Builders of transfer, clamping and sorting machines need to swing a light arm or gripper through three quarters of a turn with compressed air alone, with no motor or control electronics at the joint. They need a pneumatic vane rotary actuator with a shaft end on both sides. Fitters must be able to bring either air line to either end of the body, turn the tubes to suit the machine, and set the speed each way by hand.

It is a middle-priced catalogue product, 20,000 a year, from a maker of pneumatic components. That volume pays for dedicated tools, but assembly is manual, at a bench with a small press.

| Target or limit | Value |
|---|---|
| Swing | 270°, +4/0 |
| Shaft torque | 5.7 N m at 0.5 MPa; 11.4 N m at 1.0 MPa |
| Speed | 90 to 900°/s |
| Air | filtered, unlubricated, 0.15 to 1.0 MPa; proof 1.5 MPa |
| Surroundings | 5 to 60 °C |
| Shaft load | 245 N across, at mid-key; 196 N along |
| Energy taken at its own end stops | 0.082 J |
| Body between end faces | 80 mm at most |
| Body across the shaft | 75 × 90 mm at most |
| Speed settings and tube fittings | 40 mm at most beyond the port face |
| Mass, with fittings | 900 g at most |

Fixed interfaces:

- Long shaft: 12 g6, standing out 39.5 mm, for a user's key 4 × 4 × 20, 5 mm from the tip.
- Short shaft: standing out 19.5 mm, four flats 10 mm across.
- Each end: pilot 25 h9, 3 mm high; six M6 threads on a 50 mm circle.
- Through-bolts: four M6, 66 × 34 mm apart.
- Air: Rc 1/8 ports on one side, 6 mm tube.

# The design

**Swing and torque set the chamber**

1. **One vane.** The vane and the fixed stopper together take up 89° of the circle, which leaves 271° from touch to touch. Two vanes would double the torque and balance the side load, but leave only 180 − 89 = 91°. One vane it is, and the bearings must carry the unbalanced air.

2. **Bore 53, hub 20, length 40.5 mm.** Displacement is (26.5² − 10²) × 40.5 / 2 = 12.2 cm³ per radian, or 6.1 N m at 0.5 MPa. I estimate seal drag at 0.4 N m, which leaves 5.7.

3. **Bearings go in from outside.** Fitted from the chamber side, a 21 mm bearing would need a hub of about 24 mm to seal around its seat. That gives (26.5² − 12²) × 40.5 / 2 × 0.5 MPa = 5.65 N m before friction, which is too little. From outside, the bearings go in through the 25 mm pilot, which keeps a 2 mm wall around their seat.

**A rotor that air pushes sideways**

4. **Two bearings in each half.** With the vane opposite the stopper, air at 1.0 MPa acts on (26.5 + 10) × 40.5 mm, or 1.48 kN. Each half takes 0.74 kN. The 245 N at mid-key adds 245 × 90 / 61 = 0.36 kN on the long-shaft side. One 6801 bearing has a static rating of 1.04 kN, less than this 1.1 kN. Two from one lot take about 0.55 kN each if they share evenly.

5. **Axial location by ground shoulders.** The shaft's shoulders stand 0.06 mm, in total, inside the two bearing floors, so the body screws cannot clamp through the balls. A snap ring backs each pair against thrust.

6. **Shaft and vane in one C45 forging.** A separate vane would need a joint in a 20 mm hub. At the keyway, a 9.5 mm circle still fits in the section: 11.4 N m gives 68 MPa in torsion. Fatigue at the keyway's notch, with bending from the 245 N, is still to be calculated. The blade is 5 mm thick and 36 mm long. An estimated 1.8 kN landing, 9 mm out from the hub, gives at most 1,800 × 9 / 150 = 108 MPa.

**One seam across the bore**

7. **Two cast halves.** A barrel with two covers needs two sealed joints; two halves need one. A 62 mm register centres them, and each half's register is turned in one chucking with its bore. The vane lip must cross the seam, so each bore has a lead-in 0.5 mm long at 15°. It is 0.13 mm deep, less than the lip's 0.25 mm squeeze.

8. **Four M5 screws.** At 1.5 MPa, air inside a 30 mm radius parts the halves with 4.2 kN. Tightened to 5 N m, the screws clamp with roughly 5 kN each. They reach 14.4 mm into the threads of half A.

**Stopping without a leak**

9. **A separate stopper.** Cast into the halves, it would be split by the body joint, just where it must seal. A single A380 stopper carries one closed nitrile frame against hub, bore and both end walls. Two pegs take the blow at one end into half B. Even if one peg took all 1.8 kN, its 24 mm² would see 75 MPa in shear. A tenon takes the other end's share into a slot in half A.

10. **The cushion belongs to the vane seal.** The vane needs moulded rubber anyway, so 2 mm on each face cushions the stop with no extra piece. It lands on a flat of about 9 × 36 mm.

**Air from either end**

11. **Two ports in each half, one on each side of the stopper seal.** Either line can then use either half, with the other line in the opposite half, and plugs close the two spare ports. Both lines at one end don't fit: the swivel rings are 14.2 mm across and the ports 14 mm apart. If buyers need that, the ports must move apart; this stays open. Air passes through a 1.3 mm gap behind the stopper's wings.

12. **Bought swivel speed controllers.** Needles built into the body would still need separate swivel fittings. The bought unit combines both and throttles the exhaust.

**How the pieces are made**

- **Body halves, A380:** die cast with 1° draft outside, cored pockets and wells in the thick places; then turned, drilled, tapped and painted with the fits masked.
- **Vane shaft, C45:** forged, turned and ground on centres. The blade prevents turning the hub between its ends, so that part is milled and polished.
- **Stopper, A380:** die cast on its back; foot, pegs, tenon and groove milled.
- **Vane seal, NBR:** moulded and bonded onto the vane.
- **Stopper seal, joint seal and holding rubber, NBR:** pressed, with the parting line kept off the sealing faces.
- **Label, PET:** die cut.
- **Bought:** bearings, snap rings, O-rings, dowel, screws, washers, plugs, controllers and tube. There are no cables; the host's valve connects through two 6 mm tubes, and one 34 mm length comes with the actuator.

**Closing the chamber at the bench**

1. Fit a shaft O-ring, two bearings and a snap ring in each half. Press the dowel into half A.
2. Put the holding rubber and frame seal on the stopper.
3. Lay the peg O-rings and joint seal in half B. Bolt in the stopper while it is in plain view.
4. Grease the sliding faces for life. Press the rotor into half B with a sleeve backing the bearing rings.
5. Press half A over the long end in the same way. The dowel enters 8 mm before the joint closes, the tenon 3.4 mm and the spigot 2.5 mm.
6. Tighten the body screws crosswise, plug the spare ports, test, and stick on the label.
7. Screw in the first controller, push in its short tube, screw in the second and set the needles.

Controllers can be changed in place. Four screws open the body, but the bearings are pressed, and a worn vane seal means a new shaft.

**Check against the brief**

| Target | Verdict |
|---|---|
| Swing 270°, +4/0 | To be tested. 271° at touch; an estimated 0.4 mm squeeze at 19 mm radius adds 1.2° at each end, about 273.4°. Another 0.1 mm at each end would reach 274°, so the tolerances must be added up before release |
| 5.7 and 11.4 N m | To be tested. About 5.7 and 11.7 N m; no margin at 0.5 MPa if drag is higher. The chamber must then be longer; the body has 10 mm to spare |
| 90 to 900°/s | To be tested. The top speed needs 58 cm³ in 0.3 s, about 70 l/min of free air at 0.5 MPa |
| 0.15 to 1.0 MPa | To be tested. At 0.15 MPa, 1.8 N m of air meets about 0.4 N m of drag |
| Proof 1.5 MPa | To be tested. Screw clamp exceeds the 4.2 kN parting force |
| 5 to 60 °C | To be tested with the nitrile seals and grease |
| 245 N across | To be tested. About 0.55 kN per bearing against 1.04 kN, if each pair shares evenly; the worst uneven share has yet to be worked out |
| 196 N along | To be tested; carried by shoulders, bearings and snap rings |
| 0.082 J | To be tested on the cushion |
| Body length | Met: 70 mm of 80 |
| Body across | Met: 67 × 78 mm of 75 × 90 |
| Fittings beyond port face | Met: 33 mm of 40, needles fully open |
| Mass | Met: 690 g plus two controllers of 19 g, 728 g of 900 |
| Interfaces | Met as drawn: 12 g6 shaft 39.5 mm out, keyway 4 × 20, 5 mm from the tip; short end 19.5 mm, flats 10 mm; pilots 25 h9 × 3; six M6 on 50 mm; four 6.5 mm holes at 66 × 34; Rc 1/8, 6 mm tube |
| Middle price | Not costed; pieces, tools and bench time need pricing at 20,000 a year |

**What I accept**

- The end stops take little inertia. If the load arrives at twice its mean speed, 0.082 J allows about 0.017 kg m² at 90°/s but only 0.00017 kg m² at 900°/s. More needs stops or shock absorbers on the host machine.
- There is no brake. Without air, only seal friction holds the shaft. Where an arm could then swing down onto someone, the host machine must have a brake or lock that holds it without air. The catalogue must state this beside the shaft torque.
- The frame seal and the vane's ring lips meet at the hub's ends, so leakage there needs testing.

design.py (build123d, millimetres) builds the pieces and their assembly, and ends with product, the parts list, where each made piece names the folder of its shop programs. Its other words: bodies: what moves as one, the first standing still; joins: how the copies of a body hold; joints: a tree, each at 0 in the pose drawn; flexible: thin and springy; stops: copies that meet at the end of a range; order: each copy with the way it comes from, and how far; show: about six seconds of the product at work; stands: false if it is held, hung or bolted down; mounted: what a wall, door or bench holds; in_place: wound, tied or threaded where it sits; yearly: how many are made in a year; spec: the ratings, loads, sizes and flows of such a product; drives: what moves each axis; tools: tool points with their payload. Part 1 of 2:

FILE: design.py
"""Single-vane air rotary actuator, size 50, 270 degrees, with two swivel speed controllers."""
from functools import cache
from math import acos, cos, degrees, pi, radians, sin, sqrt, tan

from build123d import *


# ---- Body halves, outside. Z runs along the shaft from the middle of the body, the port pad faces -Y.
HALF_LENGTH = 35
JOINT_OFFSET = 1  # the joint face lies this far toward the short end
BLOCK_LENGTH = 24
BARREL_D = 67
BAND_W = 42
END_D = 60
PAD_W = 45.5
PAD_Y = 39
LAND_LENGTH = 17
LAND_SINK = 0.5
NOTCH_FROM = 18
NOTCH_INNER = (5, 7)  # half widths at the floor and at the pad
NOTCH_OUTER = (6.5, 8.5)
BOSS_LENGTH = 15
SCREW_X, SCREW_Y = 28.3, 26
DRAFT = 1
CORNER_R = 1.2
ROOT_R = 1.5
EDGE_R = 0.6
FILLET_R = 0.8
EDGE_BREAK = 0.3
PILOT_D, PILOT_H = 24.98, 3  # 25 h9 pilot
MOUNT_X, MOUNT_Y, MOUNT_D = 17, 33, 6.5  # through holes for M6 screws
LUG_R = 7
LUG_FOOT_R = 3  # the two rear lugs have flat feet as far out as the pad
FACE_PCD, FACE_HOLES = 50, 6  # M6 threads in each end face
FACE_THREAD_DEPTH, FACE_DRILL_DEPTH = 9, 12
POCKET_INNER_R, POCKET_OUTER_R = 14.5, 27  # cored pockets between those threads
POCKET_DEPTH, POCKET_DRAFT, POCKET_BOSS_R, POCKET_RIB = 9, 3, 5.5, 3
BOLT_POCKET_DEPTH = 7.5  # the two pockets of body B that the stopper's bolts bear in
M6, M6_CORE = 6, 5
M5, M5_CORE, M5_CLEAR = 5, 4.2, 5.5
M4, M4_CORE, M4_CLEAR = 4, 3.3, 4.5
DRILL_POINT = 140

# ---- Ports: Rc 1/8 (ISO 7-1), two in each half. The 1:16 taper of ports, plugs and stems is drawn parallel
PORT_X, PORT_Z = 7, 9
PORT_D, PORT_PITCH, PORT_CORE = 9.728, 0.907, 8.4
PORT_MOUTH_D = 10.6
PORT_THREAD_DEPTH, PORT_DRILL_DEPTH = 10.5, 15.5  # drilled through into the chamber, one on each side of the stopper's seal

# ---- Chamber: (26.5^2 - 10^2) x 40.5 / 2 = 12.2 cm3 a radian, 6.1 N m of air at 0.5 MPa
BORE_D, HUB_D, CHAMBER_LENGTH = 53, 20, 40.5  # each half's depth holds +-0.02
CHAMBER_CORNER_R = 1.2  # the seals have the same round corners, which lead them into the bore
BORE_LEAD, BORE_LEAD_ANGLE = 0.5, 15  # polished, and shallower than the seals' squeeze, so that they fill it at the joint
SWING = 271  # from touch to touch, inside the rated 270 +4/0

# ---- Joint of the halves
REGISTER_D, SPIGOT_PLAY, REGISTER_LEAD = 62, 0.03, 0.4  # H7/g6, each turned with its bore: B's spigot centres A
REGISTER_H = 2.5  # spigot +0.02/0, recess 0/-0.02: the spigot's end seats first and closes the bore
JOINT_SEAL_R, JOINT_GROOVE_W, JOINT_GROOVE_DEPTH = 28.8, 2.4, 1.4
JOINT_SEAL_W, JOINT_SEAL_H = 1.7, 1.8
DOWEL_D, DOWEL_LENGTH, DOWEL_X, DOWEL_Y = 4, 14, 21.8, 27.1  # one guide dowel, which enters first and brings A's slot over the stopper's tenon
DOWEL_PRESS_D, DOWEL_DRILL_D, DOWEL_IN_SEAT = 3.98, 3.8, 6
GUIDE_D, GUIDE_MOUTH_D, GUIDE_DEPTH = 4.5, 5, 9  # loose on the dowel, since the tenon clocks the halves
REAM_PAST, DRILL_PAST = 0.5, 1.1  # beyond the end of the dowel
WELL_X, WELL_Y, WELL_D, WELL_END = 29.7, 17.3, 4.7, 16.5  # cored wells in the thick corners
WELL_LOBE_X, WELL_LOBE_Y = 28.6, 19.3  # a shallower lobe of each reaches under the boss
SMALL_WELL_D, SMALL_WELL_DEPTH, WELL_DRAFT = 3.4, 11, 1.5  # four more; a flat drill opens one for the dowel
PAD_WELL_Y, PAD_WELL_END = 35.6, 4.5  # one between the ports
END_WELL_X, END_WELL_D, END_WELL_DEPTH = 10.2, 3, 6.5  # and one from the block's end on each side of the notch

# ---- Shaft seals and bearings
SHAFT_HOLE_D, GLAND_D, GLAND_FROM, GLAND_W = 15.5, 18.55, 21.5, 2.65  # an O-ring 15 x 2, squeezed 11%
SHAFT_RING_CORD = 2
BEARING_BORE, BEARING_D, BEARING_W = 12, 21, 5  # shielded and greased 6801, C0 1040 N, clearance C3
BEARINGS_A_HALF = 2  # side by side and from one lot: they carry the air's push on hub and vane as well as the load on the shaft
BEARING_INNER_D, BEARING_OUTER_BORE = 14.9, 15.4  # balls, cage and shields are drawn as part of the outer ring
BEARING_SEAT_D, BEARING_FROM = 20.99, 25.5  # 21 M7, pressed from outside onto a floor that holds +-0.02 from the joint
END_FLOAT = 0.06  # +-0.05 from the two floors and the shaft's ground shoulders (+-0.01); the bearings' width doesn't enter
RELIEF_D, RELIEF_DEPTH = 18.5, 0.3
SNAP_GROOVE_D, SNAP_GROOVE_W, SNAP_T, SNAP_W, SNAP_GAP, SNAP_PLAY = 21.8, 1.1, 1, 1.75, 4, 0.03  # snap ring SB 21 backs the outer rings against thrust

# ---- Vane shaft. Z along the shaft toward the short end, the vane and the keyway along +X.
LONG_END, LONG_D = 39.5, 11.99  # 12 g6
SHORT_END, SHORT_D = 19.5, 11.9
KEY_W, KEY_LENGTH, KEY_DEPTH, KEY_FROM_TIP = 4, 20, 2.5, 5  # for a parallel key 4 x 4 x 20, ISO 773; none is fitted
FLATS_AF, FLATS_LENGTH = 10, 13
TIP_CHAMFER = 0.6
CENTRE_HOLE_D = 3
JOURNAL_D, JOURNAL_TO = 12.005, 36  # 12 k5
HUB_GAP, HUB_LEAD_ANGLE = 1, 30  # the hub is milled in one cut between its turned lead-ins and polished to Ra 0.2
LAND_D, LAND_LEAD, LAND_LEAD_ANGLE = 15, 1.1, 20  # the O-rings run on these lands
VANE_T, VANE_REACH, VANE_LENGTH, VANE_ROOT_R = 5, 24.5, 36, 8  # steel blade

# ---- Vane seal, NBR of 70 Shore A
JACKET_T, JACKET_GAP = 9, 0.7  # 2 thick on each face of the blade: the cushion of the stop
LIP_SQUEEZE, LIP_ROOT_W, LIP_TIP_W = 0.25, 1.4, 0.25  # one lip round three edges
RING_LIP_ROOT_W, RING_LIP_BASE, RING_LIP_TIP_W, RING_LIP_LEAN = 1.2, 0.2, 0.25, 0.05  # it runs on round each end face of the hub, inside the stopper seal's reach

# ---- Stopper, in the frame of body B
STOPPER_END_GAP, STOPPER_HUB_GAP, STOPPER_BORE_GAP = 0.1, 0.25, 0.15
STOPPER_WEB, STOPPER_NOSE, STOPPER_W, STOPPER_CORNER = 5.2, 4.6, 27.2, 0.8
WING_R, WING_T, HOLLOW_FROM, HOLLOW_TO = 25.2, 2.8, -14, 8  # air passes behind the wings, which are cored out between their ends
ANVIL_FROM, ANVIL_HEEL_R = 14, 5  # where the flat face that the vane lands on begins, measured along the vane
EYE_X, EYE_Y = 6, 18
PEG_D, PEG_H, PEG_LEAD, PEG_BORE = 6.96, 2.5, 0.4, 4.2  # a peg round each bolt takes the vane's blow into body B
PEG_SEAT_D, PEG_RING_CORD, PEG_RING_ROOM = 7, 1.2, 0.95  # an O-ring 4 x 1.2 under each peg, squeezed 21%, keeps the air from the bolt
TENON_Y, TENON_W, TENON_LENGTH, TENON_H, TENON_LEAD = 19, 5.97, 9.2, 3.5, 0.8  # takes the other end's share into body A
SLOT_W, SLOT_LENGTH, SLOT_DEPTH = 6, 9.8, 3.7  # holds the tenon sideways only
STOPPER_GROOVE_W, STOPPER_GROOVE_R, STOPPER_GLAND = 2.3, 1, 2.6  # milled all round in one pass; the gland is floor to sealed face
STOPPER_SEAL_W, STOPPER_SEAL_TIP, STOPPER_RIDGE_H, STOPPER_SQUEEZE = 2, 0.5, 1, 0.3
STOPPER_THREAD_DEPTH, STOPPER_DRILL_DEPTH = 12.2, 13.5
BOLT_LENGTH, BOLT_SEAT_Z, BOLT_SEAT_D = 16, 27, 9.5
BOLT_WASHER_BORE, BOLT_WASHER_D, BOLT_WASHER_T = 4.3, 9, 0.8
HOLDING_D, HOLDING_LENGTH, HOLDING_POCKET_D, HOLDING_POCKET_DEPTH = 3.6, 6, 4.5, 5
HOLDING_BEAD_D, HOLDING_BEAD_H = 4.8, 1.4  # grips the pocket

# ---- Fasteners and label
SCREW_LENGTH, SCREW_KNURLS = 30, 36
WASHER_BORE, WASHER_D, WASHER_T, WASHER_SPLIT = 5.1, 8.8, 1.6, 0.4  # pressed flat under the head
PLUG_LENGTH, PLUG_SINK, PLUG_KEY = 7, 0.6, 5
LABEL_W, LABEL_LENGTH, LABEL_T, LABEL_AT = 14, 28, 0.1, 8

# ---- Speed controller. Z runs out from the pad, the spigot along +X.
STEM_TIP = -5.5
STEM_D, STEM_WAIST_D, STEM_BORE_D = 10.9, 8.8, 6.4
RING_D, RING_BORE, RING_FROM, RING_TO = 14.2, 11, 3.2, 16
HEX_AF, HEX_TO, COLLAR_TO = 12, 19, 19.3
STEM_RING_BORE, SMALL_CORD, SMALL_GROOVE_W = 9.3, 1, 1.4
STEM_RINGS_AT = (5.3, 14.4)
WAIST_FROM, WAIST_TO, CROSS_HOLE_D, CROSS_HOLE_Z = 6.4, 13.1, 2.2, 7.6
SEAT_D, SEAT_BORE, SEAT_TO, SEAT_FLANGE_TO = 3.4, 2, 3.5, -2  # needle seat and check seal
NEEDLE_D, NEEDLE_PITCH, NEEDLE_TRAVEL = 5, 0.5, 6.5
NEEDLE_RING_BORE, NEEDLE_RING_Z = 3.3, 10
KNOB_SEAT_D = 4.08  # pressed into the knob
NUT_D, NUT_T, NUT_KNURLS = 10.6, 2.4, 36
KNOB_D, KNOB_H, KNOB_TO, KNOB_RIBS, KNOB_BORE, KNOB_BORE_DEPTH = 7.8, 4.3, 26.3, 16, 4, 3.2
SPIGOT_Z, KNUCKLE_D, SEAM_X = 9.6, 10.2, 7.6
SPIGOT_D, SPIGOT_TO, SPIGOT_RING_BORE, SPIGOT_RING_X, AIRWAY_D = 7.5, 13, 5.9, 9.2, 4
SOCKET_X, SOCKET_D, SOCKET_TO = 13.7, 11.2, 20.2
CHEEK_TO, HEEL_FROM, HEEL_TO, HEEL_D = 5.5, 16.2, 19.5, 4.8  # the knuckle ends in a cone with a flat top
SOCKET_BORE, SOCKET_FLOOR, TUBE_STOP = 9.2, 12.7, 9
TUBE_SEAL_H, GRIP_SEAT_H, GRIP_T, GRIP_TEETH = 2.2, 1.8, 0.2, 12
BUTTON_D, BUTTON_T, BUTTON_TO, BUTTON_SLEEVE_D = 10.8, 1.7, 22.6, 7.3
PIN_MARK_D, PIN_MARK_AT = 1.4, 13
TUBE_D, TUBE_BORE, TUBE_LENGTH = 6, 4, 34

VANE_ANGLE = (360 - SWING) / 2
RING_ANGLES = {"upper": 64, "lower": -10}
ELBOW_ANGLES = {"upper": 97, "lower": -70}
HEX_ANGLES = {"upper": -7, "lower": 30}
NEEDLE_LIFTS = {"upper": 1.5, "lower": 0.5}
KNOB_ANGLES = {"upper": 222, "lower": 298}


def corners(x, y):
    return [(x, y), (-x, y), (-x, -y), (x, -y)]


# ---- Sizes that follow
AXIS_Z = BARREL_D / 2
WALL_Z = CHAMBER_LENGTH / 2
JOINT_A, JOINT_B = -JOINT_OFFSET, JOINT_OFFSET
BOSS_R = BARREL_D / 2 - SCREW_X
LONG_TIP, SHORT_TIP = -HALF_LENGTH - LONG_END, HALF_LENGTH + SHORT_END
SCREWS, MOUNTS = corners(SCREW_X, SCREW_Y), corners(MOUNT_X, MOUNT_Y)
FACE_THREADS = [(FACE_PCD / 2 * sin(2 * pi * k / FACE_HOLES), FACE_PCD / 2 * cos(2 * pi * k / FACE_HOLES)) for k in range(FACE_HOLES)]
SEAT_A, SEAT_B = JOINT_A + REGISTER_H, JOINT_B - REGISTER_H
DOWEL_A, DOWEL_B = (-DOWEL_X, DOWEL_Y), (DOWEL_X, DOWEL_Y)
EYES = [(-EYE_X, -EYE_Y), (EYE_X, -EYE_Y)]
TENON, SLOT = (EYE_X, -TENON_Y), (-EYE_X, -TENON_Y)
HUB_TO, SHOULDER_Z = WALL_Z - HUB_GAP, BEARING_FROM - END_FLOAT / 2
HUB_END_R = HUB_D / 2 - STOPPER_SQUEEZE
BEARINGS_AT = [BEARING_FROM + k * BEARING_W for k in range(BEARINGS_A_HALF)]
BEARING_TO = BEARINGS_AT[-1] + BEARING_W
SNAP_GROOVE_TO = BEARING_TO + SNAP_T + SNAP_PLAY
STOPPER_FREE_END = STOPPER_END_GAP - WALL_Z
PEG_SEAT_DEPTH = PEG_H + PEG_RING_ROOM
SEAL_MIDDLE, SEAL_SPAN = -(BORE_D + HUB_D) / 4, (BORE_D - HUB_D) / 2
UP = (Align.CENTER, Align.CENTER, Align.MIN)
DOWN = (Align.CENTER, Align.CENTER, Align.MAX)


def slope(angle):
    return tan(radians(angle))


def turned(points):
    """A solid of revolution about Z from its (radius, z) outline."""
    with BuildPart() as solid:
        with BuildSketch(Plane.XZ) as outline:
            Polygon(*points, align=None)
        revolve(outline.sketch, Axis.Z)
    return solid.part


def drafted(sketch, height, angle):
    """A sketch drawn up from the XY plane, its sides leaning in by the draft angle."""
    with BuildPart() as solid:
        extrude(sketch, height, dir=(0, 0, 1))
        draft([f for f in solid.faces() if abs(f.normal_at().Z) < 0.5], Plane.XY, angle)
    return solid.part


def drilled(steps, mouth, point=DRILL_POINT, sink=90):
    """A hole along +Z from z = 0: (diameter, depth) steps, a countersink of diameter mouth, and the drill's point."""
    outline, z = [(0, 0), (mouth / 2, 0)], (mouth - steps[0][0]) / 2 / slope(sink / 2)
    for d, depth in steps:
        outline += [(d / 2, z), (d / 2, depth)]
        z = depth
    return turned([*outline, (0, z + steps[-1][0] / 2 / slope(point / 2))])


def near(vertices, places, reach=2):
    """The corners of a sketch at the given places, in all four quadrants."""
    return [v for v in vertices if any(abs(abs(v.X) - x) < reach and abs(abs(v.Y) - y) < reach for x, y in places)]


def at_height(places, z):
    return [(x, y, z) for x, y in places]


def on_circle(r, x):
    return sqrt(r * r - x * x)


# ---------------------------------------------------------------- body halves
@cache
def block_outline():
    """The middle block at the joint face: barrel, top and bottom flats, four lugs, and the port pad across the front two."""
    r, lug, corner = BARREL_D / 2, Vector(MOUNT_X, -MOUNT_Y), Vector(PAD_W / 2, -PAD_Y - LAND_SINK)
    flank = lug + (corner - lug).normalized().rotate(Axis.Z, degrees(acos(LUG_R / (corner - lug).length))) * LUG_R
    side = [(MOUNT_X, -BAND_W / 2), (lug.X, lug.Y), (flank.X, flank.Y), (corner.X, corner.Y)]
    with BuildSketch() as outline:
        Circle(r)
        Rectangle(BARREL_D, BAND_W)
        with Locations(*MOUNTS):
            Circle(LUG_R)
        Polygon(*((-x, y) for x, y in side), *side[::-1], align=None)
        with Locations((0, -LAND_SINK / 2)):
            Rectangle(2 * BARREL_D, 2 * PAD_Y + LAND_SINK, mode=Mode.INTERSECT)
        fillet(near(outline.vertices(), [(r, BAND_W / 2), (corner.X, -corner.Y)], 0.1), CORNER_R)
        fillet([v for v in outline.vertices() if abs(v.Y - PAD_Y) < 0.01], LUG_FOOT_R)
        fillet([v for v in outline.vertices() if abs(Vector(v).length - r) < 0.01 and abs(v.Y) > 1], CORNER_R)
    return outline.sketch


@cache
def boss_outline():
    """One round corner boss, with the cove between it and the lug."""
    screw, lug = Vector(SCREW_X, SCREW_Y), Vector(MOUNT_X, MOUNT_Y)
    a, b, span = BOSS_R + CORNER_R, LUG_R - 0.1 + CORNER_R, lug - screw
    cove = screw + span.normalized().rotate(Axis.Z, -degrees(acos((a * a + span.length ** 2 - b * b) / (2 * a * span.length)))) * a
    start, end = (cove + (centre - cove).normalized() * CORNER_R for centre in (screw, lug))
    inside = [end + (lug - end) / 4, (MOUNT_X + 1, SCREW_Y - 2), (PAD_W / 2, BAND_W / 2 - 1), (BARREL_D / 2, BAND_W / 2 - 4)]
    with BuildSketch() as outline:
        with BuildLine():
            RadiusArc((BARREL_D / 2, SCREW_Y), start, -BOSS_R)
            RadiusArc(start, end, CORNER_R)
            Polyline(end, *inside, (BARREL_D / 2, SCREW_Y))
        make_face()
    return outline.sketch


@cache
def pad_notch():
    """The tapered notch in the end of the pad, down to the barrel."""
    with BuildPart() as notch:
        for z, (floor, top) in ((NOTCH_FROM, NOTCH_INNER), (BLOCK_LENGTH + 1, NOTCH_OUTER)):
            r = BARREL_D / 2 - z * slope(DRAFT)
            y = on_circle(r, floor)
            out = top + (top - floor) / (PAD_Y - y)
            with BuildSketch(Plane.XY.offset(z)):
                with BuildLine():
                    Polyline((-floor, -y), (-out, -PAD_Y - 1), (out, -PAD_Y - 1), (floor, -y))
                    ThreePointArc((floor, -y), (0, -r), (-floor, -y))
                make_face()
        loft(ruled=True)
        fillet([e for e in notch.edges() if e.center().Y > -PAD_Y and e.center().Z < BLOCK_LENGTH], FILLET_R)
    return notch.part


@cache
def end_pocket(depth):
    """One of the six cored pockets in the end face, about +X."""
    pitch = 360 / FACE_HOLES
    with BuildSketch() as outline:
        Circle(POCKET_OUTER_R)
        Circle(POCKET_INNER_R, mode=Mode.SUBTRACT)
        with Locations((POCKET_RIB / 2 / sin(radians(pitch / 2)), 0)):
            Polygon((0, 0), (END_D, -END_D * slope(pitch / 2)), (END_D, END_D * slope(pitch / 2)), align=None, mode=Mode.INTERSECT)
        with PolarLocations(FACE_PCD / 2, FACE_HOLES, pitch / 2):
            Circle(POCKET_BOSS_R, mode=Mode.SUBTRACT)
        fillet([v for v in outline.vertices() if abs(v.Y) > 1], ROOT_R)
    with BuildPart() as pocket:
        add(drafted(outline.sketch, depth + 1, POCKET_DRAFT))
        fillet(pocket.edges().group_by(Axis.Z)[-1], FILLET_R)
        mirror(about=Plane.XY.offset((HALF_LENGTH + 1) / 2), mode=Mode.REPLACE)
    return pocket.part


def end_pockets(front_depth):
    """All six; the two behind the port pad have the given depth."""
    angles = [k * 360 / FACE_HOLES for k in range(FACE_HOLES)]
    return [Rot(0, 0, angle) * end_pocket(front_depth if angle > 180 else POCKET_DEPTH) for angle in angles]


@cache
def corner_wells(joint):
    """The wells that the die sinks from the joint face into the thick places outside the register."""
    shallow = joint + SMALL_WELL_DEPTH
    with BuildPart() as wells:
        for places, d, end in ((corners(WELL_X, WELL_Y), WELL_D, WELL_END), (corners(WELL_LOBE_X, WELL_LOBE_Y), WELL_D, shallow),
                               (corners(DOWEL_X, DOWEL_Y), SMALL_WELL_D, shallow), ([(0, -PAD_WELL_Y)], SMALL_WELL_D, PAD_WELL_END)):
            with Locations(*at_height(places, joint)):
                Cone(d / 2, d / 2 - (end - joint) * slope(WELL_DRAFT), end - joint, align=UP)
    return wells.part


@cache
def block(joint):
    """What the die gives both halves outside the round end: block, bosses with their blends, port land, notch and the wells beside it."""
    with BuildPart() as boss:
        add(Pos(Z=joint) * drafted(boss_outline(), BOSS_LENGTH - joint, DRAFT))
        fillet([e for e in boss.edges().group_by(Axis.Z)[-1] if e.geom_type != GeomType.LINE], EDGE_R)
    with BuildPart() as blend:
        extrude(Pos(Z=joint) * block_outline(), BLOCK_LENGTH - joint, taper=DRAFT)
        with Locations((0, 0, joint)):
            Cylinder(BARREL_D, BOSS_LENGTH - joint, align=UP)
        fillet([e for e in blend.edges().filter_by_position(Axis.Z, BOSS_LENGTH - 0.01, BOSS_LENGTH + 0.01) if e.length < BARREL_D], EDGE_R)
        extrude(boss.faces().sort_by(Axis.Z)[-1], 1, mode=Mode.INTERSECT)
    with BuildPart() as well:
        Cone(END_WELL_D / 2, END_WELL_D / 2 - END_WELL_DEPTH * slope(POCKET_DRAFT), END_WELL_DEPTH, align=UP)
        fillet(well.edges().sort_by(Axis.Z)[-1], FILLET_R)
    with BuildPart() as part:
        extrude(Pos(Z=joint) * block_outline(), BLOCK_LENGTH - joint, taper=DRAFT)
        fillet(part.edges().group_by(Axis.Z)[-1], EDGE_R)
        for corner in (boss.part, blend.part):
            pair = [corner, corner.mirror(Plane.YZ)]
            add([*pair, *(b.mirror(Plane.XZ) for b in pair)])
        add(pad_notch(), mode=Mode.SUBTRACT)
        with Locations(*[Location((x, -MOUNT_Y, BLOCK_LENGTH), (180, 0, 0)) for x in (-END_WELL_X, END_WELL_X)]):
            add(well.part, mode=Mode.SUBTRACT)
        with Locations((0, -PAD_Y, joint)):
            Box(PAD_W + 2, 2, LAND_LENGTH - joint, align=(Align.CENTER, Align.MAX, Align.MIN), mode=Mode.SUBTRACT)
    return part.part


def round_end(stock=0):
    """The round end and its pilot, with the given stock on the faces that are turned."""
    r, top = END_D / 2, HALF_LENGTH + stock
    rim = r - (top - BLOCK_LENGTH) * slope(DRAFT)
    lean = PILOT_H * slope(POCKET_DRAFT) if stock else 0
    with BuildPart() as end:
        with BuildSketch(Plane.XZ) as outline:
            Polygon((0, BLOCK_LENGTH - 1), (r + 1, BLOCK_LENGTH - 1), (r + 1, BLOCK_LENGTH), (r, BLOCK_LENGTH), (rim, top),
                    (PILOT_D / 2 + stock + lean, top), (PILOT_D / 2 + stock, top + PILOT_H), (0, top + PILOT_H), align=None)
            fillet(near(outline.vertices(), [(r, BLOCK_LENGTH)], 0.1), FILLET_R)
            if stock:
                fillet(near(outline.vertices(), [(PILOT_D / 2 + stock + lean, top)], 0.1), FILLET_R)
            else:
                chamfer(near(outline.vertices(), [(rim, top), (PILOT_D / 2, top + PILOT_H)], 0.1), EDGE_BREAK)
        revolve(outline.sketch, Axis.Z)
    return end.part


def chamber_outline(seat):
    """(radius, z) from the face that the halves seat on: lead-in, bore, end wall and the mouth of the shaft hole."""
    bore, hole = BORE_D / 2, SHAFT_HOLE_D / 2
    return [(bore + BORE_LEAD * slope(BORE_LEAD_ANGLE), seat), (bore, seat + BORE_LEAD), (bore, WALL_Z), (hole + EDGE_BREAK, WALL_Z), (hole, WALL_Z + EDGE_BREAK)]


def bearing_outline():
    """(radius, z) of the relief and the bearing seat, out to the top of the pilot."""
    seat, relief, top = BEARING_SEAT_D / 2, BEARING_FROM - RELIEF_DEPTH, HALF_LENGTH + PILOT_H
    return [(SHAFT_HOLE_D / 2, relief), (RELIEF_D / 2, relief), (RELIEF_D / 2, BEARING_FROM), (seat, BEARING_FROM),
            (seat, top - EDGE_R), (seat + EDGE_R * slope(30), top)]


def spigot_outline():
    r = (REGISTER_D - SPIGOT_PLAY) / 2
    return [(r - REGISTER_LEAD, SEAT_B), (r, SEAT_B + REGISTER_LEAD), (r, JOINT_B)]


def recess_outline():
    r = REGISTER_D / 2
    return [(r + REGISTER_LEAD, JOINT_A), (r, JOINT_A + REGISTER_LEAD), (r, SEAT_A)]


@cache
def room(seat):
    """Chamber, shaft hole, gland, bearing seat and snap ring groove."""
    with BuildPart() as hollow:
        with BuildSketch(Plane.XZ) as outline:
            Polygon((0, seat), *chamber_outline(seat), *bearing_outline(), (0, HALF_LENGTH + PILOT_H), align=None)
            fillet(near(outline.vertices(), [(BORE_D / 2, WALL_Z)], 0.1), CHAMBER_CORNER_R)
        revolve(outline.sketch, Axis.Z)
        with Locations((0, 0, GLAND_FROM)):
            Cylinder(GLAND_D / 2, GLAND_W, align=UP)
        with Locations((0, 0, SNAP_GROOVE_TO)):
            Cylinder(SNAP_GROOVE_D / 2, SNAP_GROOVE_W, align=DOWN)
    return hollow.part


def joint_band(width):
    with BuildSketch() as band:
        Circle(JOINT_SEAL_R + width / 2)
        Circle(JOINT_SEAL_R - width / 2, mode=Mode.SUBTRACT)
    return band.sketch


@cache
def half(joint, seat, front_pocket_depth):
    """All that the two halves share."""
    shell, end, hollows = block(joint), round_end(), [room(seat), corner_wells(joint), *end_pockets(front_pocket_depth)]
    register = turned([(0, seat), *spigot_outline(), (0, joint)] if seat < joint else [(0, joint), *recess_outline(), (0, seat)])
    face_thread = drilled([(M6, FACE_THREAD_DEPTH), (M6_CORE, FACE_DRILL_DEPTH)], M6 + 2 * EDGE_BREAK)
    port = drilled([(PORT_D, PORT_THREAD_DEPTH), (PORT_CORE, PORT_DRILL_DEPTH)], PORT_MOUTH_D)
    with BuildPart() as body:
        add([shell, end])
        add(register, mode=Mode.ADD if seat < joint else Mode.SUBTRACT)
        add(hollows, mode=Mode.SUBTRACT)
        with Locations(*at_height(MOUNTS, joint)):
            Cylinder(MOUNT_D / 2, BLOCK_LENGTH - joint, align=UP, mode=Mode.SUBTRACT)
        with Locations(*[Location((x, y, HALF_LENGTH), (180, 0, 0)) for x, y in FACE_THREADS]):
            add(face_thread, mode=Mode.SUBTRACT)
        with Locations(*[Location((x, -PAD_Y, PORT_Z), (-90, 0, 0)) for x in (-PORT_X, PORT_X)]):
            add(port, mode=Mode.SUBTRACT)
    return body.part


@cache
def make_body_a():
    """The long-shaft half: the recess of the register, threads for the body screws, the dowel's seat and the tenon's slot."""
    shared = half(JOINT_A, SEAT_A, POCKET_DEPTH)
    thread = drilled([(M5, BOSS_LENGTH - JOINT_A)], M5 + 2 * EDGE_BREAK, 180)
    pressed = drilled([(DOWEL_PRESS_D, DOWEL_IN_SEAT + REAM_PAST), (DOWEL_DRILL_D, DOWEL_IN_SEAT + DRILL_PAST)], DOWEL_D + 2 * EDGE_BREAK, 180)
    with BuildPart() as body:
        add(shared)
        with Locations(*at_height(SCREWS, JOINT_A)):
            add(thread, mode=Mode.SUBTRACT)
        with Locations((*DOWEL_A, JOINT_A)):
            add(pressed, mode=Mode.SUBTRACT)
        with BuildSketch(Plane.XY.offset(WALL_Z)):
            with Locations(SLOT):
                SlotOverall(SLOT_LENGTH, SLOT_W, rotation=90)
        extrude(amount=SLOT_DEPTH, mode=Mode.SUBTRACT)
        chamfer([e for e in body.edges().filter_by_position(Axis.Z, WALL_Z - 0.01, WALL_Z + 0.01) if (e @ 0 - Vector(*SLOT, WALL_Z)).length < SLOT_W], EDGE_BREAK)
    return body.part


@cache
def make_body_b():
    """The short-shaft half: the spigot with the joint seal's groove, clearance for the body screws, and the seats of the stopper's pegs and bolts."""
    shared, groove = half(JOINT_B, SEAT_B, BOLT_POCKET_DEPTH), joint_band(JOINT_GROOVE_W)
    guide = drilled([(GUIDE_D, GUIDE_DEPTH)], GUIDE_MOUTH_D, sink=60)
    peg_seat = drilled([(PEG_SEAT_D, PEG_SEAT_DEPTH)], PEG_SEAT_D + 2 * EDGE_BREAK, 180)
    with BuildPart() as body:
        add(shared)
        extrude(Pos(Z=SEAT_B) * groove, JOINT_GROOVE_DEPTH, dir=(0, 0, 1), mode=Mode.SUBTRACT)
        with Locations(*SCREWS):
            Cylinder(M5_CLEAR / 2, BOSS_LENGTH, align=UP, mode=Mode.SUBTRACT)
        with Locations((*DOWEL_B, JOINT_B)):
            add(guide, mode=Mode.SUBTRACT)
        with Locations(*at_height(EYES, WALL_Z)):
            add(peg_seat, mode=Mode.SUBTRACT)
        with Locations(*at_height(EYES, BOLT_SEAT_Z)):
            Cylinder(BOLT_SEAT_D / 2, HALF_LENGTH - BOLT_SEAT_Z, align=UP, mode=Mode.SUBTRACT)
            Cylinder(M4_CLEAR / 2, BOLT_SEAT_Z - WALL_Z, align=DOWN, mode=Mode.SUBTRACT)
    return body.part


@cache
def make_joint_seal():
    band = joint_band(JOINT_SEAL_W)
    with BuildPart() as seal:
        extrude(band, JOINT_SEAL_H / 2, both=True)
        fillet([*seal.edges().group_by(Axis.Z)[0], *seal.edges().group_by(Axis.Z)[-1]], EDGE_R)
    return seal.part


# ---------------------------------------------------------------- vane shaft
def shaft_end(d, tip):
    """(radius, distance from the middle) of one end as turned, from the blade to the tip."""
    blade, land = VANE_LENGTH / 2, LAND_D / 2
    return [(HUB_END_R + (HUB_TO - blade) * slope(HUB_LEAD_ANGLE), blade), (HUB_END_R, HUB_TO),
            (land, HUB_TO), (land, SHOULDER_Z - LAND_LEAD), (land - LAND_LEAD * slope(LAND_LEAD_ANGLE), SHOULDER_Z),
            (JOURNAL_D / 2, SHOULDER_Z), (JOURNAL_D / 2, JOURNAL_TO), (d / 2, JOURNAL_TO + EDGE_BREAK),
            (d / 2, tip - TIP_CHAMFER), (d / 2 - TIP_CHAMFER, tip)]


@cache
def vane_outline():
    """Hub and blade seen along the shaft."""
    with BuildSketch() as outline:
        Circle(HUB_D / 2)
        Rectangle(VANE_REACH, VANE_T, align=(Align.MIN, Align.CENTER))
        fillet(near(outline.vertices(), [(on_circle(HUB_D / 2, VANE_T / 2), VANE_T / 2)], 0.1), VANE_ROOT_R)
        fillet(near(outline.vertices(), [(VANE_REACH, VANE_T / 2)], 0.1), FILLET_R)
    return outline.sketch


@cache
def make_vane_shaft():
    centre = CENTRE_HOLE_D / 2 / slope(30)
    spindle = turned([(0, LONG_TIP + centre), (CENTRE_HOLE_D / 2, LONG_TIP), *((r, -z) for r, z in shaft_end(LONG_D, -LONG_TIP)[::-1]),
                      *shaft_end(SHORT_D, SHORT_TIP), (CENTRE_HOLE_D / 2, SHORT_TIP), (0, SHORT_TIP - centre)])
    blade = vane_outline()
    with BuildPart() as shaft:
        add(spindle)
        extrude(blade, -LONG_TIP + 1, both=True, mode=Mode.INTERSECT)
        extrude(blade, VANE_LENGTH / 2, both=True)
        with BuildSketch(Plane.YZ.offset(LONG_D / 2 - KEY_DEPTH)):
            with Locations((0, LONG_TIP + KEY_FROM_TIP + KEY_LENGTH / 2)):
                SlotOverall(KEY_LENGTH, KEY_W, rotation=90)
        extrude(amount=KEY_DEPTH + 1, mode=Mode.SUBTRACT)
        with BuildSketch(Plane.XY.offset(SHORT_TIP)):
            Circle(SHORT_D)
            Rectangle(FLATS_AF, FLATS_AF, mode=Mode.SUBTRACT)
        extrude(amount=-FLATS_LENGTH, mode=Mode.SUBTRACT)
    return shaft.part


@cache
def vane_jacket():
    """The outside of the vane's rubber: a cap that cushions the stop, and a lip that runs on the bore and, as two rings, on the end walls."""
    reach, length, rise = BORE_D / 2 - JACKET_GAP, CHAMBER_LENGTH - 2 * JACKET_GAP, JACKET_GAP + LIP_SQUEEZE
    crest, tip, root = WALL_Z + LIP_SQUEEZE, HUB_END_R - RING_LIP_LEAN, HUB_END_R - RING_LIP_ROOT_W
    ring = turned([(root, HUB_TO), (HUB_END_R, HUB_TO), (tip, crest), (tip - RING_LIP_TIP_W, crest), (root, HUB_TO + RING_LIP_BASE)])
    inside = turned([(0, -crest - 1), (tip - RING_LIP_TIP_W / 2, -crest - 1), (tip - RING_LIP_TIP_W / 2, crest + 1), (0, crest + 1)])
    with BuildPart() as jacket:
        with BuildSketch(Plane.XZ) as cap:
            Rectangle(reach, length, align=(Align.MIN, Align.CENTER))
            fillet(cap.vertices().group_by(Axis.X)[-1], CHAMBER_CORNER_R)
        extrude(amount=JACKET_T / 2, both=True)
        fillet([e for e in jacket.edges() if e.center().X > 1 and abs(e.center().Y) > 1], FILLET_R)
        for y, out in ((-LIP_ROOT_W, 0), (-LIP_TIP_W, rise), (LIP_TIP_W, rise), (LIP_ROOT_W, 0)):
            with BuildSketch(Plane.XZ.offset(y / 2)) as lip:
                Rectangle(reach + out, length + 2 * out, align=(Align.MIN, Align.CENTER))
                fillet(lip.vertices().group_by(Axis.X)[-1], CHAMBER_CORNER_R + (LIP_SQUEEZE if out else 0))
        loft(ruled=True)
        add(inside, mode=Mode.SUBTRACT)
        add([ring, ring.mirror(Plane.XY)])
    return jacket.part


@cache
def make_vane_seal():
    jacket, shaft = vane_jacket(), make_vane_shaft()
    with BuildPart() as seal:
        add(jacket)
        add(shaft, mode=Mode.SUBTRACT)
    return seal.part


# ---------------------------------------------------------------- stopper
def on_anvil(along, behind=0):
    """A point on or behind the face that the vane lands on."""
    return Vector(along, -JACKET_T / 2 - behind).rotate(Axis.Z, VANE_ANGLE - 90)


@cache
def stopper_outline():
    """A web from hub to bore, and two wings whose flat faces the vane lands on."""
    inner, outer = HUB_D / 2 + STOPPER_HUB_GAP, BORE_D / 2 - STOPPER_BORE_GAP
    heel, far = on_anvil(ANVIL_FROM), on_anvil(BORE_D)
    toe = (STOPPER_W / 2, (STOPPER_W / 2 - heel.X) / slope(VANE_ANGLE) - heel.Y)
    side = [(STOPPER_NOSE / 2, -on_circle(inner, STOPPER_NOSE / 2)), (heel.X, heel.Y), (far.X, far.Y)]
    with BuildSketch() as outline:
        Polygon((0, 0), *((-x, y) for x, y in side), *side[::-1], align=None)
        Circle(WING_R, mode=Mode.INTERSECT)
        Rectangle(STOPPER_W, BORE_D, mode=Mode.INTERSECT)
        with Locations((0, -EYE_Y)):
            Rectangle(STOPPER_WEB, outer, align=(Align.CENTER, Align.MAX))
        Circle(outer, mode=Mode.INTERSECT)
        Circle(inner, mode=Mode.SUBTRACT)
        fillet(near(outline.vertices(), [(heel.X, -heel.Y)], 0.1), ANVIL_HEEL_R)
        fillet(near(outline.vertices(), [toe, (STOPPER_WEB / 2, on_circle(WING_R, STOPPER_WEB / 2))], 0.1), FILLET_R)
    return outline.sketch


@cache
def stopper_hollow():
    """The core that hollows one wing from behind."""
    with BuildPart() as hollow:
        with BuildSketch(Plane.XZ.offset(BORE_D / 2)):
            with Locations((STOPPER_WEB / 2 + EDGE_BREAK, HOLLOW_FROM)):
                Rectangle(STOPPER_W, HOLLOW_TO - HOLLOW_FROM, align=Align.MIN)
        extrude(amount=-SEAL_SPAN, taper=POCKET_DRAFT)
        split(bisect_by=Plane(on_anvil(0, WING_T), z_dir=on_anvil(0)))
        fillet([e for e in hollow.edges() if e.center().Y > 0.1 - BORE_D / 2], CORNER_R)
    return hollow.part


@cache
def stopper_casting(stock=0):
    """With the given stock on both end faces. The corners of the web clear those of the chamber."""
    outline, hollow, back = stopper_outline(), stopper_hollow(), STOPPER_BORE_GAP - BORE_D / 2
    with BuildPart() as stopper:
        extrude(Pos(Z=STOPPER_FREE_END - stock) * outline, WALL_Z - STOPPER_FREE_END + 2 * stock, dir=(0, 0, 1))
        add([hollow, hollow.mirror(Plane.YZ)], mode=Mode.SUBTRACT)
        with BuildSketch(Plane.YZ):
            with Locations((back, WALL_Z + 1), (back, STOPPER_FREE_END - 1)):
                RegularPolygon(STOPPER_CORNER + 1, 4)
        extrude(amount=STOPPER_WEB, both=True, mode=Mode.SUBTRACT)
    return stopper.part


def groove_floor():
    """Width and length of the core that the stopper's seal is stretched round."""
    return SEAL_SPAN - 2 * STOPPER_GLAND, CHAMBER_LENGTH - 2 * STOPPER_GLAND


@cache
def make_stopper():
    casting, r = stopper_casting(), PEG_D / 2
    peg = turned([(0, 0), (r, 0), (r, PEG_H - PEG_LEAD), (r - PEG_LEAD, PEG_H), (0, PEG_H)])
    thread = drilled([(PEG_BORE, PEG_H), (M4, STOPPER_THREAD_DEPTH), (M4_CORE, STOPPER_DRILL_DEPTH)], PEG_BORE + 0.2)
    with BuildPart() as stopper:
        add(casting)
        with BuildSketch(Plane.XY.offset(STOPPER_FREE_END)):
            with Locations(TENON):
                SlotOverall(TENON_LENGTH, TENON_W, rotation=90)
        extrude(amount=-TENON_H)
        chamfer(stopper.edges().group_by(Axis.Z)[0], TENON_LEAD)
        with Locations(*at_height(EYES, WALL_Z)):
            add(peg)
        with Locations(*[Location((x, y, WALL_Z + PEG_H), (180, 0, 0)) for x, y in EYES]):
            add(thread, mode=Mode.SUBTRACT)
        with Locations((*EYES[0], STOPPER_FREE_END)):
            Cylinder(HOLDING_POCKET_D / 2, HOLDING_POCKET_DEPTH, align=UP, mode=Mode.SUBTRACT)
        with BuildSketch(Plane.YZ):
            with Locations((SEAL_MIDDLE, 0)):
                Rectangle(BORE_D, BORE_D)
                RectangleRounded(*groove_floor(), STOPPER_GROOVE_R, mode=Mode.SUBTRACT)
        extrude(amount=STOPPER_GROOVE_W / 2, both=True, mode=Mode.SUBTRACT)
    return stopper.part


@cache
def make_stopper_seal():
    """A closed frame, drawn as moulded: its ridge stands into the hub, the bore and both end walls, and runs on metal only."""
    foot = STOPPER_SQUEEZE - STOPPER_RIDGE_H
    with BuildPart() as seal:
        for x, out in ((-STOPPER_SEAL_W, foot), (-STOPPER_SEAL_TIP, STOPPER_SQUEEZE), (STOPPER_SEAL_TIP, STOPPER_SQUEEZE), (STOPPER_SEAL_W, foot)):
            with BuildSketch(Plane.YZ.offset(x / 2)) as frame:
                with Locations((SEAL_MIDDLE, 0)):
                    Rectangle(SEAL_SPAN + 2 * out, CHAMBER_LENGTH + 2 * out)
                fillet(frame.vertices().group_by(Axis.X)[0], CHAMBER_CORNER_R + out)
        loft(ruled=True)
        with BuildSketch(Plane.YZ):
            with Locations((SEAL_MIDDLE, 0)):
                RectangleRounded(*groove_floor(), STOPPER_GROOVE_R)
        extrude(amount=STOPPER_SEAL_W, both=True, mode=Mode.SUBTRACT)
    return seal.part


@cache
def make_holding_rubber():
    """A plug that bears on the end wall of body A and keeps the stopper's free end from chattering."""
    with BuildPart() as plug:
        Cylinder(HOLDING_D / 2, HOLDING_LENGTH, align=UP)
        fillet(plug.edges().filter_by(GeomType.CIRCLE), EDGE_R)
        with Locations((0, 0, HOLDING_LENGTH / 2)):
            Torus((HOLDING_BEAD_D - HOLDING_BEAD_H) / 2, HOLDING_BEAD_H / 2)
    return plug.part


def make_label():
    with BuildPart() as label:
        with BuildSketch():
            RectangleRounded(LABEL_W, LABEL_LENGTH, ROOT_R)
        extrude(amount=LABEL_T)
    return label.part


# ---------------------------------------------------------------- standard parts
def sleeve(bore, d, length, edge=0):
    with BuildPart() as ring:
        Cylinder(d / 2, length, align=UP)
        if edge:
            chamfer(ring.edges().filter_by(GeomType.CIRCLE), edge)
        if bore:
            Hole(bore / 2)
    return ring.part


def o_ring(bore, cord):
    with BuildPart() as ring:
        Torus((bore + cord) / 2, cord / 2)
    return ring.part


def cap_screw(d, length, head_d, key, knurls=0):
    """ISO 4762."""
    lead = d / 10
    blank = turned([(0, -length), (d / 2 - lead, -length), (d / 2, lead - length), (d / 2, 0), (head_d / 2, 0), (head_d / 2, d - lead), (head_d / 2 - lead, d), (0, d)])
    with BuildPart() as screw:
        add(blank)
        with BuildSketch(Plane.XY.offset(d)):
            RegularPolygon(key / 2, 6, major_radius=False)
        extrude(amount=-0.55 * d, mode=Mode.SUBTRACT)
        if knurls:
            with BuildSketch(Plane.XY.offset(d)):
                with PolarLocations(head_d / 2, knurls):
                    Rectangle(0.25, 0.25, rotation=45)
            extrude(amount=-0.75 * d, mode=Mode.SUBTRACT)
    return screw.part


def make_body_screw():
    return cap_screw(M5, SCREW_LENGTH, 8.5, 4, SCREW_KNURLS)


def make_stopper_bolt():
    return cap_screw(M4, BOLT_LENGTH, 7, 3)


def make_spring_washer():
    ring = sleeve(WASHER_BORE, WASHER_D, WASHER_T, 0.2)
    with BuildPart() as washer:
        add(ring)
        Box(WASHER_SPLIT, WASHER_D, WASHER_T, align=(Align.CENTER, Align.MAX, Align.MIN), mode=Mode.SUBTRACT)
    return washer.part


def make_bolt_washer():
    return sleeve(BOLT_WASHER_BORE, BOLT_WASHER_D, BOLT_WASHER_T)


def make_peg_o_ring():
    return o_ring(M4, PEG_RING_CORD)


def make_snap_ring():
    ring = sleeve(SNAP_GROOVE_D - 2 * SNAP_W, SNAP_GROOVE_D, SNAP_T)
    with BuildPart() as clip:
        add(ring)
        Box(SNAP_GAP, SNAP_GROOVE_D, SNAP_T, align=(Align.CENTER, Align.MIN, Align.MIN), mode=Mode.SUBTRACT)
    return clip.part


def make_dowel():
    return sleeve(0, DOWEL_D, DOWEL_LENGTH, EDGE_BREAK)


def make_bearing_inner_ring():
    r, outer, c = BEARING_BORE / 2, BEARING_INNER_D / 2, EDGE_BREAK
    return turned([(r + c, 0), (outer, 0), (outer, BEARING_W), (r + c, BEARING_W), (r, BEARING_W - c), (r, c)])


def make_bearing_outer_ring():
    return sleeve(BEARING_OUTER_BORE, BEARING_D, BEARING_W, EDGE_BREAK)


def make_shaft_o_ring():
    return o_ring(LAND_D, SHAFT_RING_CORD)


def make_port_plug():
    """Sunk R 1/8 hexagon socket plug."""
    with BuildPart() as plug:
        Cylinder(PORT_D / 2, PLUG_LENGTH, align=DOWN)
        chamfer(plug.edges().filter_by(GeomType.CIRCLE), EDGE_R)
        with BuildSketch():
            RegularPolygon(PLUG_KEY / 2, 6, major_radius=False)
        extrude(amount=-3.5, mode=Mode.SUBTRACT)
    return plug.part


# ---------------------------------------------------------------- speed controller, a bought unit
def make_stem():
    """Hexagon stem with an R 1/8 thread; the bead above the thread keeps the ring on."""
    r, w = STEM_D / 2, SMALL_GROOVE_W / 2
    low, high = ([(r, z - w), (STEM_RING_BORE / 2, z - w), (STEM_RING_BORE / 2, z + w), (r, z + w)] for z in STEM_RINGS_AT)
    corner = HEX_AF / 2 / cos(pi / 6) - 0.1
    blank = turned([(STEM_BORE_D / 2, STEM_TIP), (PORT_D / 2 - 0.6, STEM_TIP), (PORT_D / 2, STEM_TIP + 0.6), (PORT_D / 2, RING_FROM - 0.5),
                    (r + 0.3, RING_FROM + 0.4), (r + 0.3, RING_FROM + 0.7), (r, RING_FROM + 0.7), *low, (r, WAIST_FROM), (STEM_WAIST_D / 2, WAIST_FROM),
                    (STEM_WAIST_D / 2, WAIST_TO), (r, WAIST_TO), *high, (r, RING_TO + 0.05), (corner, RING_TO + 0.05), (corner, HEX_TO - 0.6), (HEX_AF / 2 - 0.1, HEX_TO),
                    (NUT_D / 2 - 1, HEX_TO), (NUT_D / 2 - 1, COLLAR_TO), (NEEDLE_D / 2, COLLAR_TO), (NEEDLE_D / 2, CROSS_HOLE_Z + 1.6), (STEM_BORE_D / 2, CROSS_HOLE_Z + 1.4)])
    with BuildPart() as stem:
        add(blank)
        with BuildSketch(Plane.XY.offset(RING_TO)):
            Circle(HEX_AF)
            RegularPolygon(HEX_AF / 2, 6, major_radius=False, mode=Mode.SUBTRACT)
        extrude(amount=HEX_TO - RING_TO, mode=Mode.SUBTRACT)
        with Locations((0, 0, CROSS_HOLE_Z)):
            with PolarLocations(STEM_BORE_D / 2, 4, 45):
                Cylinder(CROSS_HOLE_D / 2, STEM_BORE_D / 2, rotation=(0, 90, 0), mode=Mode.SUBTRACT)
    return stem.part


def make_needle_seat():
    """The holder: a nozzle for the needle on a flange with six free-flow holes."""
    blank = turned([(SEAT_BORE / 2, SEAT_FLANGE_TO - 1.5), (STEM_BORE_D / 2, SEAT_FLANGE_TO - 1.5), (STEM_BORE_D / 2, SEAT_FLANGE_TO), (SEAT_D / 2, SEAT_FLANGE_TO),
                    (SEAT_D / 2, SEAT_TO - 1), (SEAT_D / 2 + 0.3, SEAT_TO - 1), (SEAT_D / 2, SEAT_TO), (SEAT_BORE / 2, SEAT_TO)])
    with BuildPart() as seat:
        add(blank)
        with Locations((0, 0, SEAT_FLANGE_TO)):
            with PolarLocations((SEAT_D + STEM_BORE_D) / 4 - 0.1, 6):
                Cylinder(0.55, 1.5, align=DOWN, mode=Mode.SUBTRACT)
    return seat.part


def make_end_sleeve():
    return sleeve(STEM_BORE_D - 0.8, STEM_BORE_D, SEAT_FLANGE_TO - 1.5 - STEM_TIP)


def make_check_seal():
    """A cup whose lip folds in for the supply and spreads against the exhaust."""
    r, lip, top = SEAT_D / 2, STEM_BORE_D / 2, SEAT_TO - 1
    return turned([(r, top), (r, top - 2.5), (r + 0.5, top - 2.5), (r + 0.5, top - 1.2), (lip - 0.3, top - 3), (lip + 0.25, top - 2.8), (r + 0.7, top)])


def make_needle():
    """Its tapered tip throttles the seat; z is as it stands when shut."""
    r, w, shut = NEEDLE_D / 2, SMALL_GROOVE_W / 2, SEAT_TO
    shank = KNOB_TO - KNOB_H
    return turned([(0, shut - 5), (0.3, shut - 5), (SEAT_BORE / 2 - 0.2, shut - 0.5), (SEAT_BORE / 2, shut), (SEAT_BORE / 2 + 0.2, shut + 0.5),
                   (SEAT_BORE / 2 + 0.2, NEEDLE_RING_Z - w - 0.6), (r - 0.05, NEEDLE_RING_Z - w - 0.6), (r - 0.05, NEEDLE_RING_Z - w),
                   (NEEDLE_RING_BORE / 2, NEEDLE_RING_Z - w), (NEEDLE_RING_BORE / 2, NEEDLE_RING_Z + w), (r - 0.05, NEEDLE_RING_Z + w),
                   (r - 0.05, NEEDLE_RING_Z + w + 0.6), (r, NEEDLE_RING_Z + w + 0.7), (r, shank), (KNOB_SEAT_D / 2, shank),
                   (KNOB_SEAT_D / 2, shank + KNOB_BORE_DEPTH), (0, shank + KNOB_BORE_DEPTH)])

def make_knob():
    """Ribbed, with a ring groove and a pointer in its top."""
    r = KNOB_D / 2
    blank = turned([(KNOB_BORE / 2, 0), (r, 0), (r - 0.1, KNOB_H - 0.4), (r - 0.5, KNOB_H), (r - 0.8, KNOB_H), (r - 1, KNOB_H - 0.3), (r - 1.3, KNOB_H - 0.3),
                    (r - 1.5, KNOB_H), (0, KNOB_H), (0, KNOB_BORE_DEPTH), (KNOB_BORE / 2, KNOB_BORE_DEPTH)])
    with BuildPart() as knob:
        add(blank)
        with Locations((0, 0, 0.6)):
            with PolarLocations(r + 0.25, KNOB_RIBS, 180 / KNOB_RIBS):
                Cylinder(0.5, KNOB_H, align=UP, mode=Mode.SUBTRACT)
        with BuildSketch(Plane.XY.offset(KNOB_H)):
            with Locations((r, 0)):
                SlotOverall(KNOB_D - 1, 0.7)
        extrude(amount=-0.5, mode=Mode.SUBTRACT)
    return knob.part


def make_lock_nut():
    blank = sleeve(NEEDLE_D, NUT_D, NUT_T, EDGE_BREAK)
    with BuildPart() as nut:
        add(blank)
        with BuildSketch():
            with PolarLocations(NUT_D / 2, NUT_KNURLS):
                Rectangle(0.35, 0.35, rotation=45)
        extrude(amount=NUT_T, mode=Mode.SUBTRACT)
    return nut.part


def make_swivel_ring():
    r, w, s = RING_D / 2, SMALL_GROOVE_W / 2, SPIGOT_D / 2
    spigot = turned([(0, 0), (KNUCKLE_D / 2, 0), (KNUCKLE_D / 2, SEAM_X - 0.2), (KNUCKLE_D / 2 - 0.15, SEAM_X - 0.05), (s, SEAM_X - 0.05), (s, SPIGOT_RING_X - w),
                     (SPIGOT_RING_BORE / 2, SPIGOT_RING_X - w), (SPIGOT_RING_BORE / 2, SPIGOT_RING_X + w), (s, SPIGOT_RING_X + w),
                     (s, SPIGOT_TO - 2), (s + 0.3, SPIGOT_TO - 2), (s - 0.6, SPIGOT_TO), (0, SPIGOT_TO)])
    with BuildPart() as ring:
        with Locations((0, 0, RING_FROM)):
            Cylinder(r, RING_TO - RING_FROM, align=UP)
        fillet(ring.edges().filter_by(GeomType.CIRCLE), EDGE_R)
        with Locations(Location((0, 0, SPIGOT_Z), (0, 90, 0))):
            add(spigot)
            Cylinder(AIRWAY_D / 2, SPIGOT_TO, align=UP, mode=Mode.SUBTRACT)
        Hole(RING_BORE / 2)
        with Locations((0, 0, RING_FROM)):
            Cylinder(RING_BORE / 2 + 0.35, 0.75, align=UP, mode=Mode.SUBTRACT)
    return ring.part


def make_elbow():
    """X along the spigot from the stem's axis, the socket along +Z."""
    r, s = KNUCKLE_D / 2, SPIGOT_D / 2 + 0.05
    knuckle = turned([(0, SEAM_X), (r, SEAM_X), (r, HEEL_FROM), (HEEL_D / 2, HEEL_TO), (0, HEEL_TO)])
    socket = turned([(0, 0), (SOCKET_D / 2, 0), (SOCKET_D / 2, SOCKET_TO - EDGE_BREAK), (SOCKET_D / 2 - EDGE_BREAK, SOCKET_TO), (0, SOCKET_TO)])
    tube_way = turned([(0, 0), (AIRWAY_D / 2 + 0.2, 0), (AIRWAY_D / 2 + 0.2, TUBE_STOP), (TUBE_D / 2 + 0.05, TUBE_STOP), (TUBE_D / 2 + 0.05, SOCKET_FLOOR),
                       (SOCKET_BORE / 2, SOCKET_FLOOR), (SOCKET_BORE / 2, SOCKET_TO), (0, SOCKET_TO)])
    spigot_way = turned([(0, SEAM_X), (s, SEAM_X), (s, SPIGOT_TO - 2.05), (s + 0.35, SPIGOT_TO - 2.05), (s - 0.4, SPIGOT_TO + 0.2), (s - 0.4, SOCKET_X + 2), (0, SOCKET_X + 2)])
    with BuildPart() as elbow:
        with Locations((SOCKET_X, 0, 0)):
            add(socket)
        with BuildSketch(Plane.YZ):
            Polygon((-r, 0), (r, 0), (r, CHEEK_TO), (r + 2, CHEEK_TO + 2), (r + 2, SOCKET_TO), (-r - 2, SOCKET_TO), (-r - 2, CHEEK_TO + 2), (-r, CHEEK_TO), align=None)
        extrude(amount=HEEL_TO, mode=Mode.INTERSECT)
        add(knuckle, rotation=(0, 90, 0))
        with Locations((SOCKET_X, 0, 0)):
            add(tube_way, mode=Mode.SUBTRACT)
        add(spigot_way, rotation=(0, 90, 0), mode=Mode.SUBTRACT)
        for side in (-1, 1):
            with Locations((SEAM_X + 2.5, side * r, 0), (SOCKET_X, side * SOCKET_D / 2, PIN_MARK_AT)):
                Cylinder(PIN_MARK_D / 2, 0.4, rotation=(90, 0, 0), mode=Mode.SUBTRACT)
    return elbow.part


def make_tube_seal():
    bore, r = TUBE_D / 2 - 0.2, SOCKET_BORE / 2 + 0.2
    return turned([(bore, 0.3), (bore + 0.4, 0), (r, 0), (r, TUBE_SEAL_H), (bore + 0.9, TUBE_SEAL_H), (bore, 0.9)])


def make_grip_seat():
    r = SOCKET_BORE / 2
    return turned([(TUBE_D / 2 + 0.1, 0), (r, 0), (r, GRIP_SEAT_H), (r - 0.6, GRIP_SEAT_H), (TUBE_D / 2 + 0.1, 0.3)])


def make_grip_ring():
    """Spring teeth that lean inward and bite the tube."""
    r, bite = SOCKET_BORE / 2, TUBE_D / 2 - 0.04
    blank = turned([(r, 0), (r, GRIP_T), (r - 0.8, GRIP_T), (bite, GRIP_T - 0.6), (bite, -0.6), (r - 0.8, 0)])
    with BuildPart() as ring:
        add(blank)
        with PolarLocations(bite, GRIP_TEETH):
            Box(1.4, 0.3, 2, mode=Mode.SUBTRACT)
    return ring.part


def grip_top():
    return SOCKET_FLOOR + TUBE_SEAL_H + GRIP_SEAT_H + GRIP_T


def make_retainer():
    r, bore = SOCKET_BORE / 2, BUTTON_SLEEVE_D / 2 + 0.05
    return turned([(r, grip_top()), (r, SOCKET_TO), (bore, SOCKET_TO), (bore, grip_top() + 1.2), (bore + 0.35, grip_top() + 1.2), (bore + 0.35, grip_top())])


def make_release_button():
    bore, r, under = TUBE_D / 2 + 0.05, BUTTON_SLEEVE_D / 2, BUTTON_TO - BUTTON_T
    with BuildPart() as button:
        with BuildSketch(Plane.XZ) as outline:
            Polygon((bore, grip_top()), (r - 0.2, grip_top()), (r + 0.3, grip_top() + 1.2), (r, grip_top() + 1.2), (r, under),
                    (BUTTON_D / 2, under), (BUTTON_D / 2, BUTTON_TO), (bore, BUTTON_TO), align=None)
            fillet([v for v in outline.vertices() if v.Y > under - 0.1 and abs(v.X - r) > 0.1], EDGE_BREAK)
        revolve(outline.sketch, Axis.Z)
    return button.part


def make_stem_o_ring():
    return o_ring(STEM_RING_BORE, SMALL_CORD)


def make_needle_o_ring():
    return o_ring(NEEDLE_RING_BORE, SMALL_CORD)


def make_elbow_o_ring():
    return o_ring(SPIGOT_RING_BORE, SMALL_CORD)


def make_tube():
    return sleeve(TUBE_BORE, TUBE_D, TUBE_LENGTH)


# ---------------------------------------------------------------- places
SIDE_A = Location((0, 0, AXIS_Z), (0, -90, 0))
SIDE_B = Location((0, 0, AXIS_Z), (0, 90, 0))
ROTOR = SIDE_B * Rot(0, 0, 270 - VANE_ANGLE)
PORTS = {"upper": Location((-PORT_Z, -PAD_Y, AXIS_Z + PORT_X), (90, 0, 0)), "lower": Location((PORT_Z, -PAD_Y, AXIS_Z - PORT_X), (90, 0, 0))}
SPARE_PORTS = [Location((-PORT_Z, -PAD_Y, AXIS_Z - PORT_X), (90, 0, 0)), Location((PORT_Z, -PAD_Y, AXIS_Z + PORT_X), (90, 0, 0))]
RINGS = {k: PORTS[k] * Rot(0, 0, RING_ANGLES[k]) for k in PORTS}
ELBOWS = {k: RINGS[k] * Pos(0, 0, SPIGOT_Z) * Rot(ELBOW_ANGLES[k], 0, 0) for k in PORTS}
NEEDLES = {k: PORTS[k] * Pos(0, 0, NEEDLE_LIFTS[k]) for k in PORTS}
SOCKETS = {k: ELBOWS[k] * Pos(SOCKET_X, 0, 0) for k in PORTS}

if __name__ == "__main__":
    inner_ring, outer_ring, snap_ring, shaft_ring = make_bearing_inner_ring(), make_bearing_outer_ring(), make_snap_ring(), make_shaft_o_ring()
    screw, washer, plug = make_body_screw(), make_spring_washer(), make_port_plug()
    bolt, bolt_washer, peg_ring = make_stopper_bolt(), make_bolt_washer(), make_peg_o_ring()
    stem, seat, end_sleeve, check_seal = make_stem(), make_needle_seat(), make_end_sleeve(), make_check_seal()
    needle, knob, nut, ring, elbow = make_needle(), make_knob(), make_lock_nut(), make_swivel_ring(), make_elbow()
    tube_seal, grip_seat, grip, retainer, button = make_tube_seal(), make_grip_seat(), make_grip_ring(), make_retainer(), make_release_button()
    stem_ring, needle_ring, elbow_ring = make_stem_o_ring(), make_needle_o_ring(), make_elbow_o_ring()
    assembly = Compound(children=[
        SIDE_A * make_body_a(),  # Body A-1
        SIDE_B * make_body_b(),  # Body B-1
        ROTOR * make_vane_shaft(),  # Vane shaft-1
        ROTOR * make_vane_seal(),  # Vane seal-1
        SIDE_B * make_stopper(),  # Stopper-1
        SIDE_B * make_stopper_seal(),  # Stopper seal-1
        SIDE_B * Pos(*EYES[0], STOPPER_FREE_END + HOLDING_POCKET_DEPTH - HOLDING_LENGTH) * make_holding_rubber(),  # Holding rubber-1
        SIDE_B * Pos(0, 0, SEAT_B + JOINT_GROOVE_DEPTH - JOINT_SEAL_H / 2) * make_joint_seal(),  # Joint seal-1
        *[side * Pos(0, 0, z) * outer_ring for z in BEARINGS_AT for side in (SIDE_A, SIDE_B)],  # Bearing outer ring
        *[side * Pos(0, 0, z) * inner_ring for z in BEARINGS_AT for side in (SIDE_A, SIDE_B)],  # Bearing inner ring
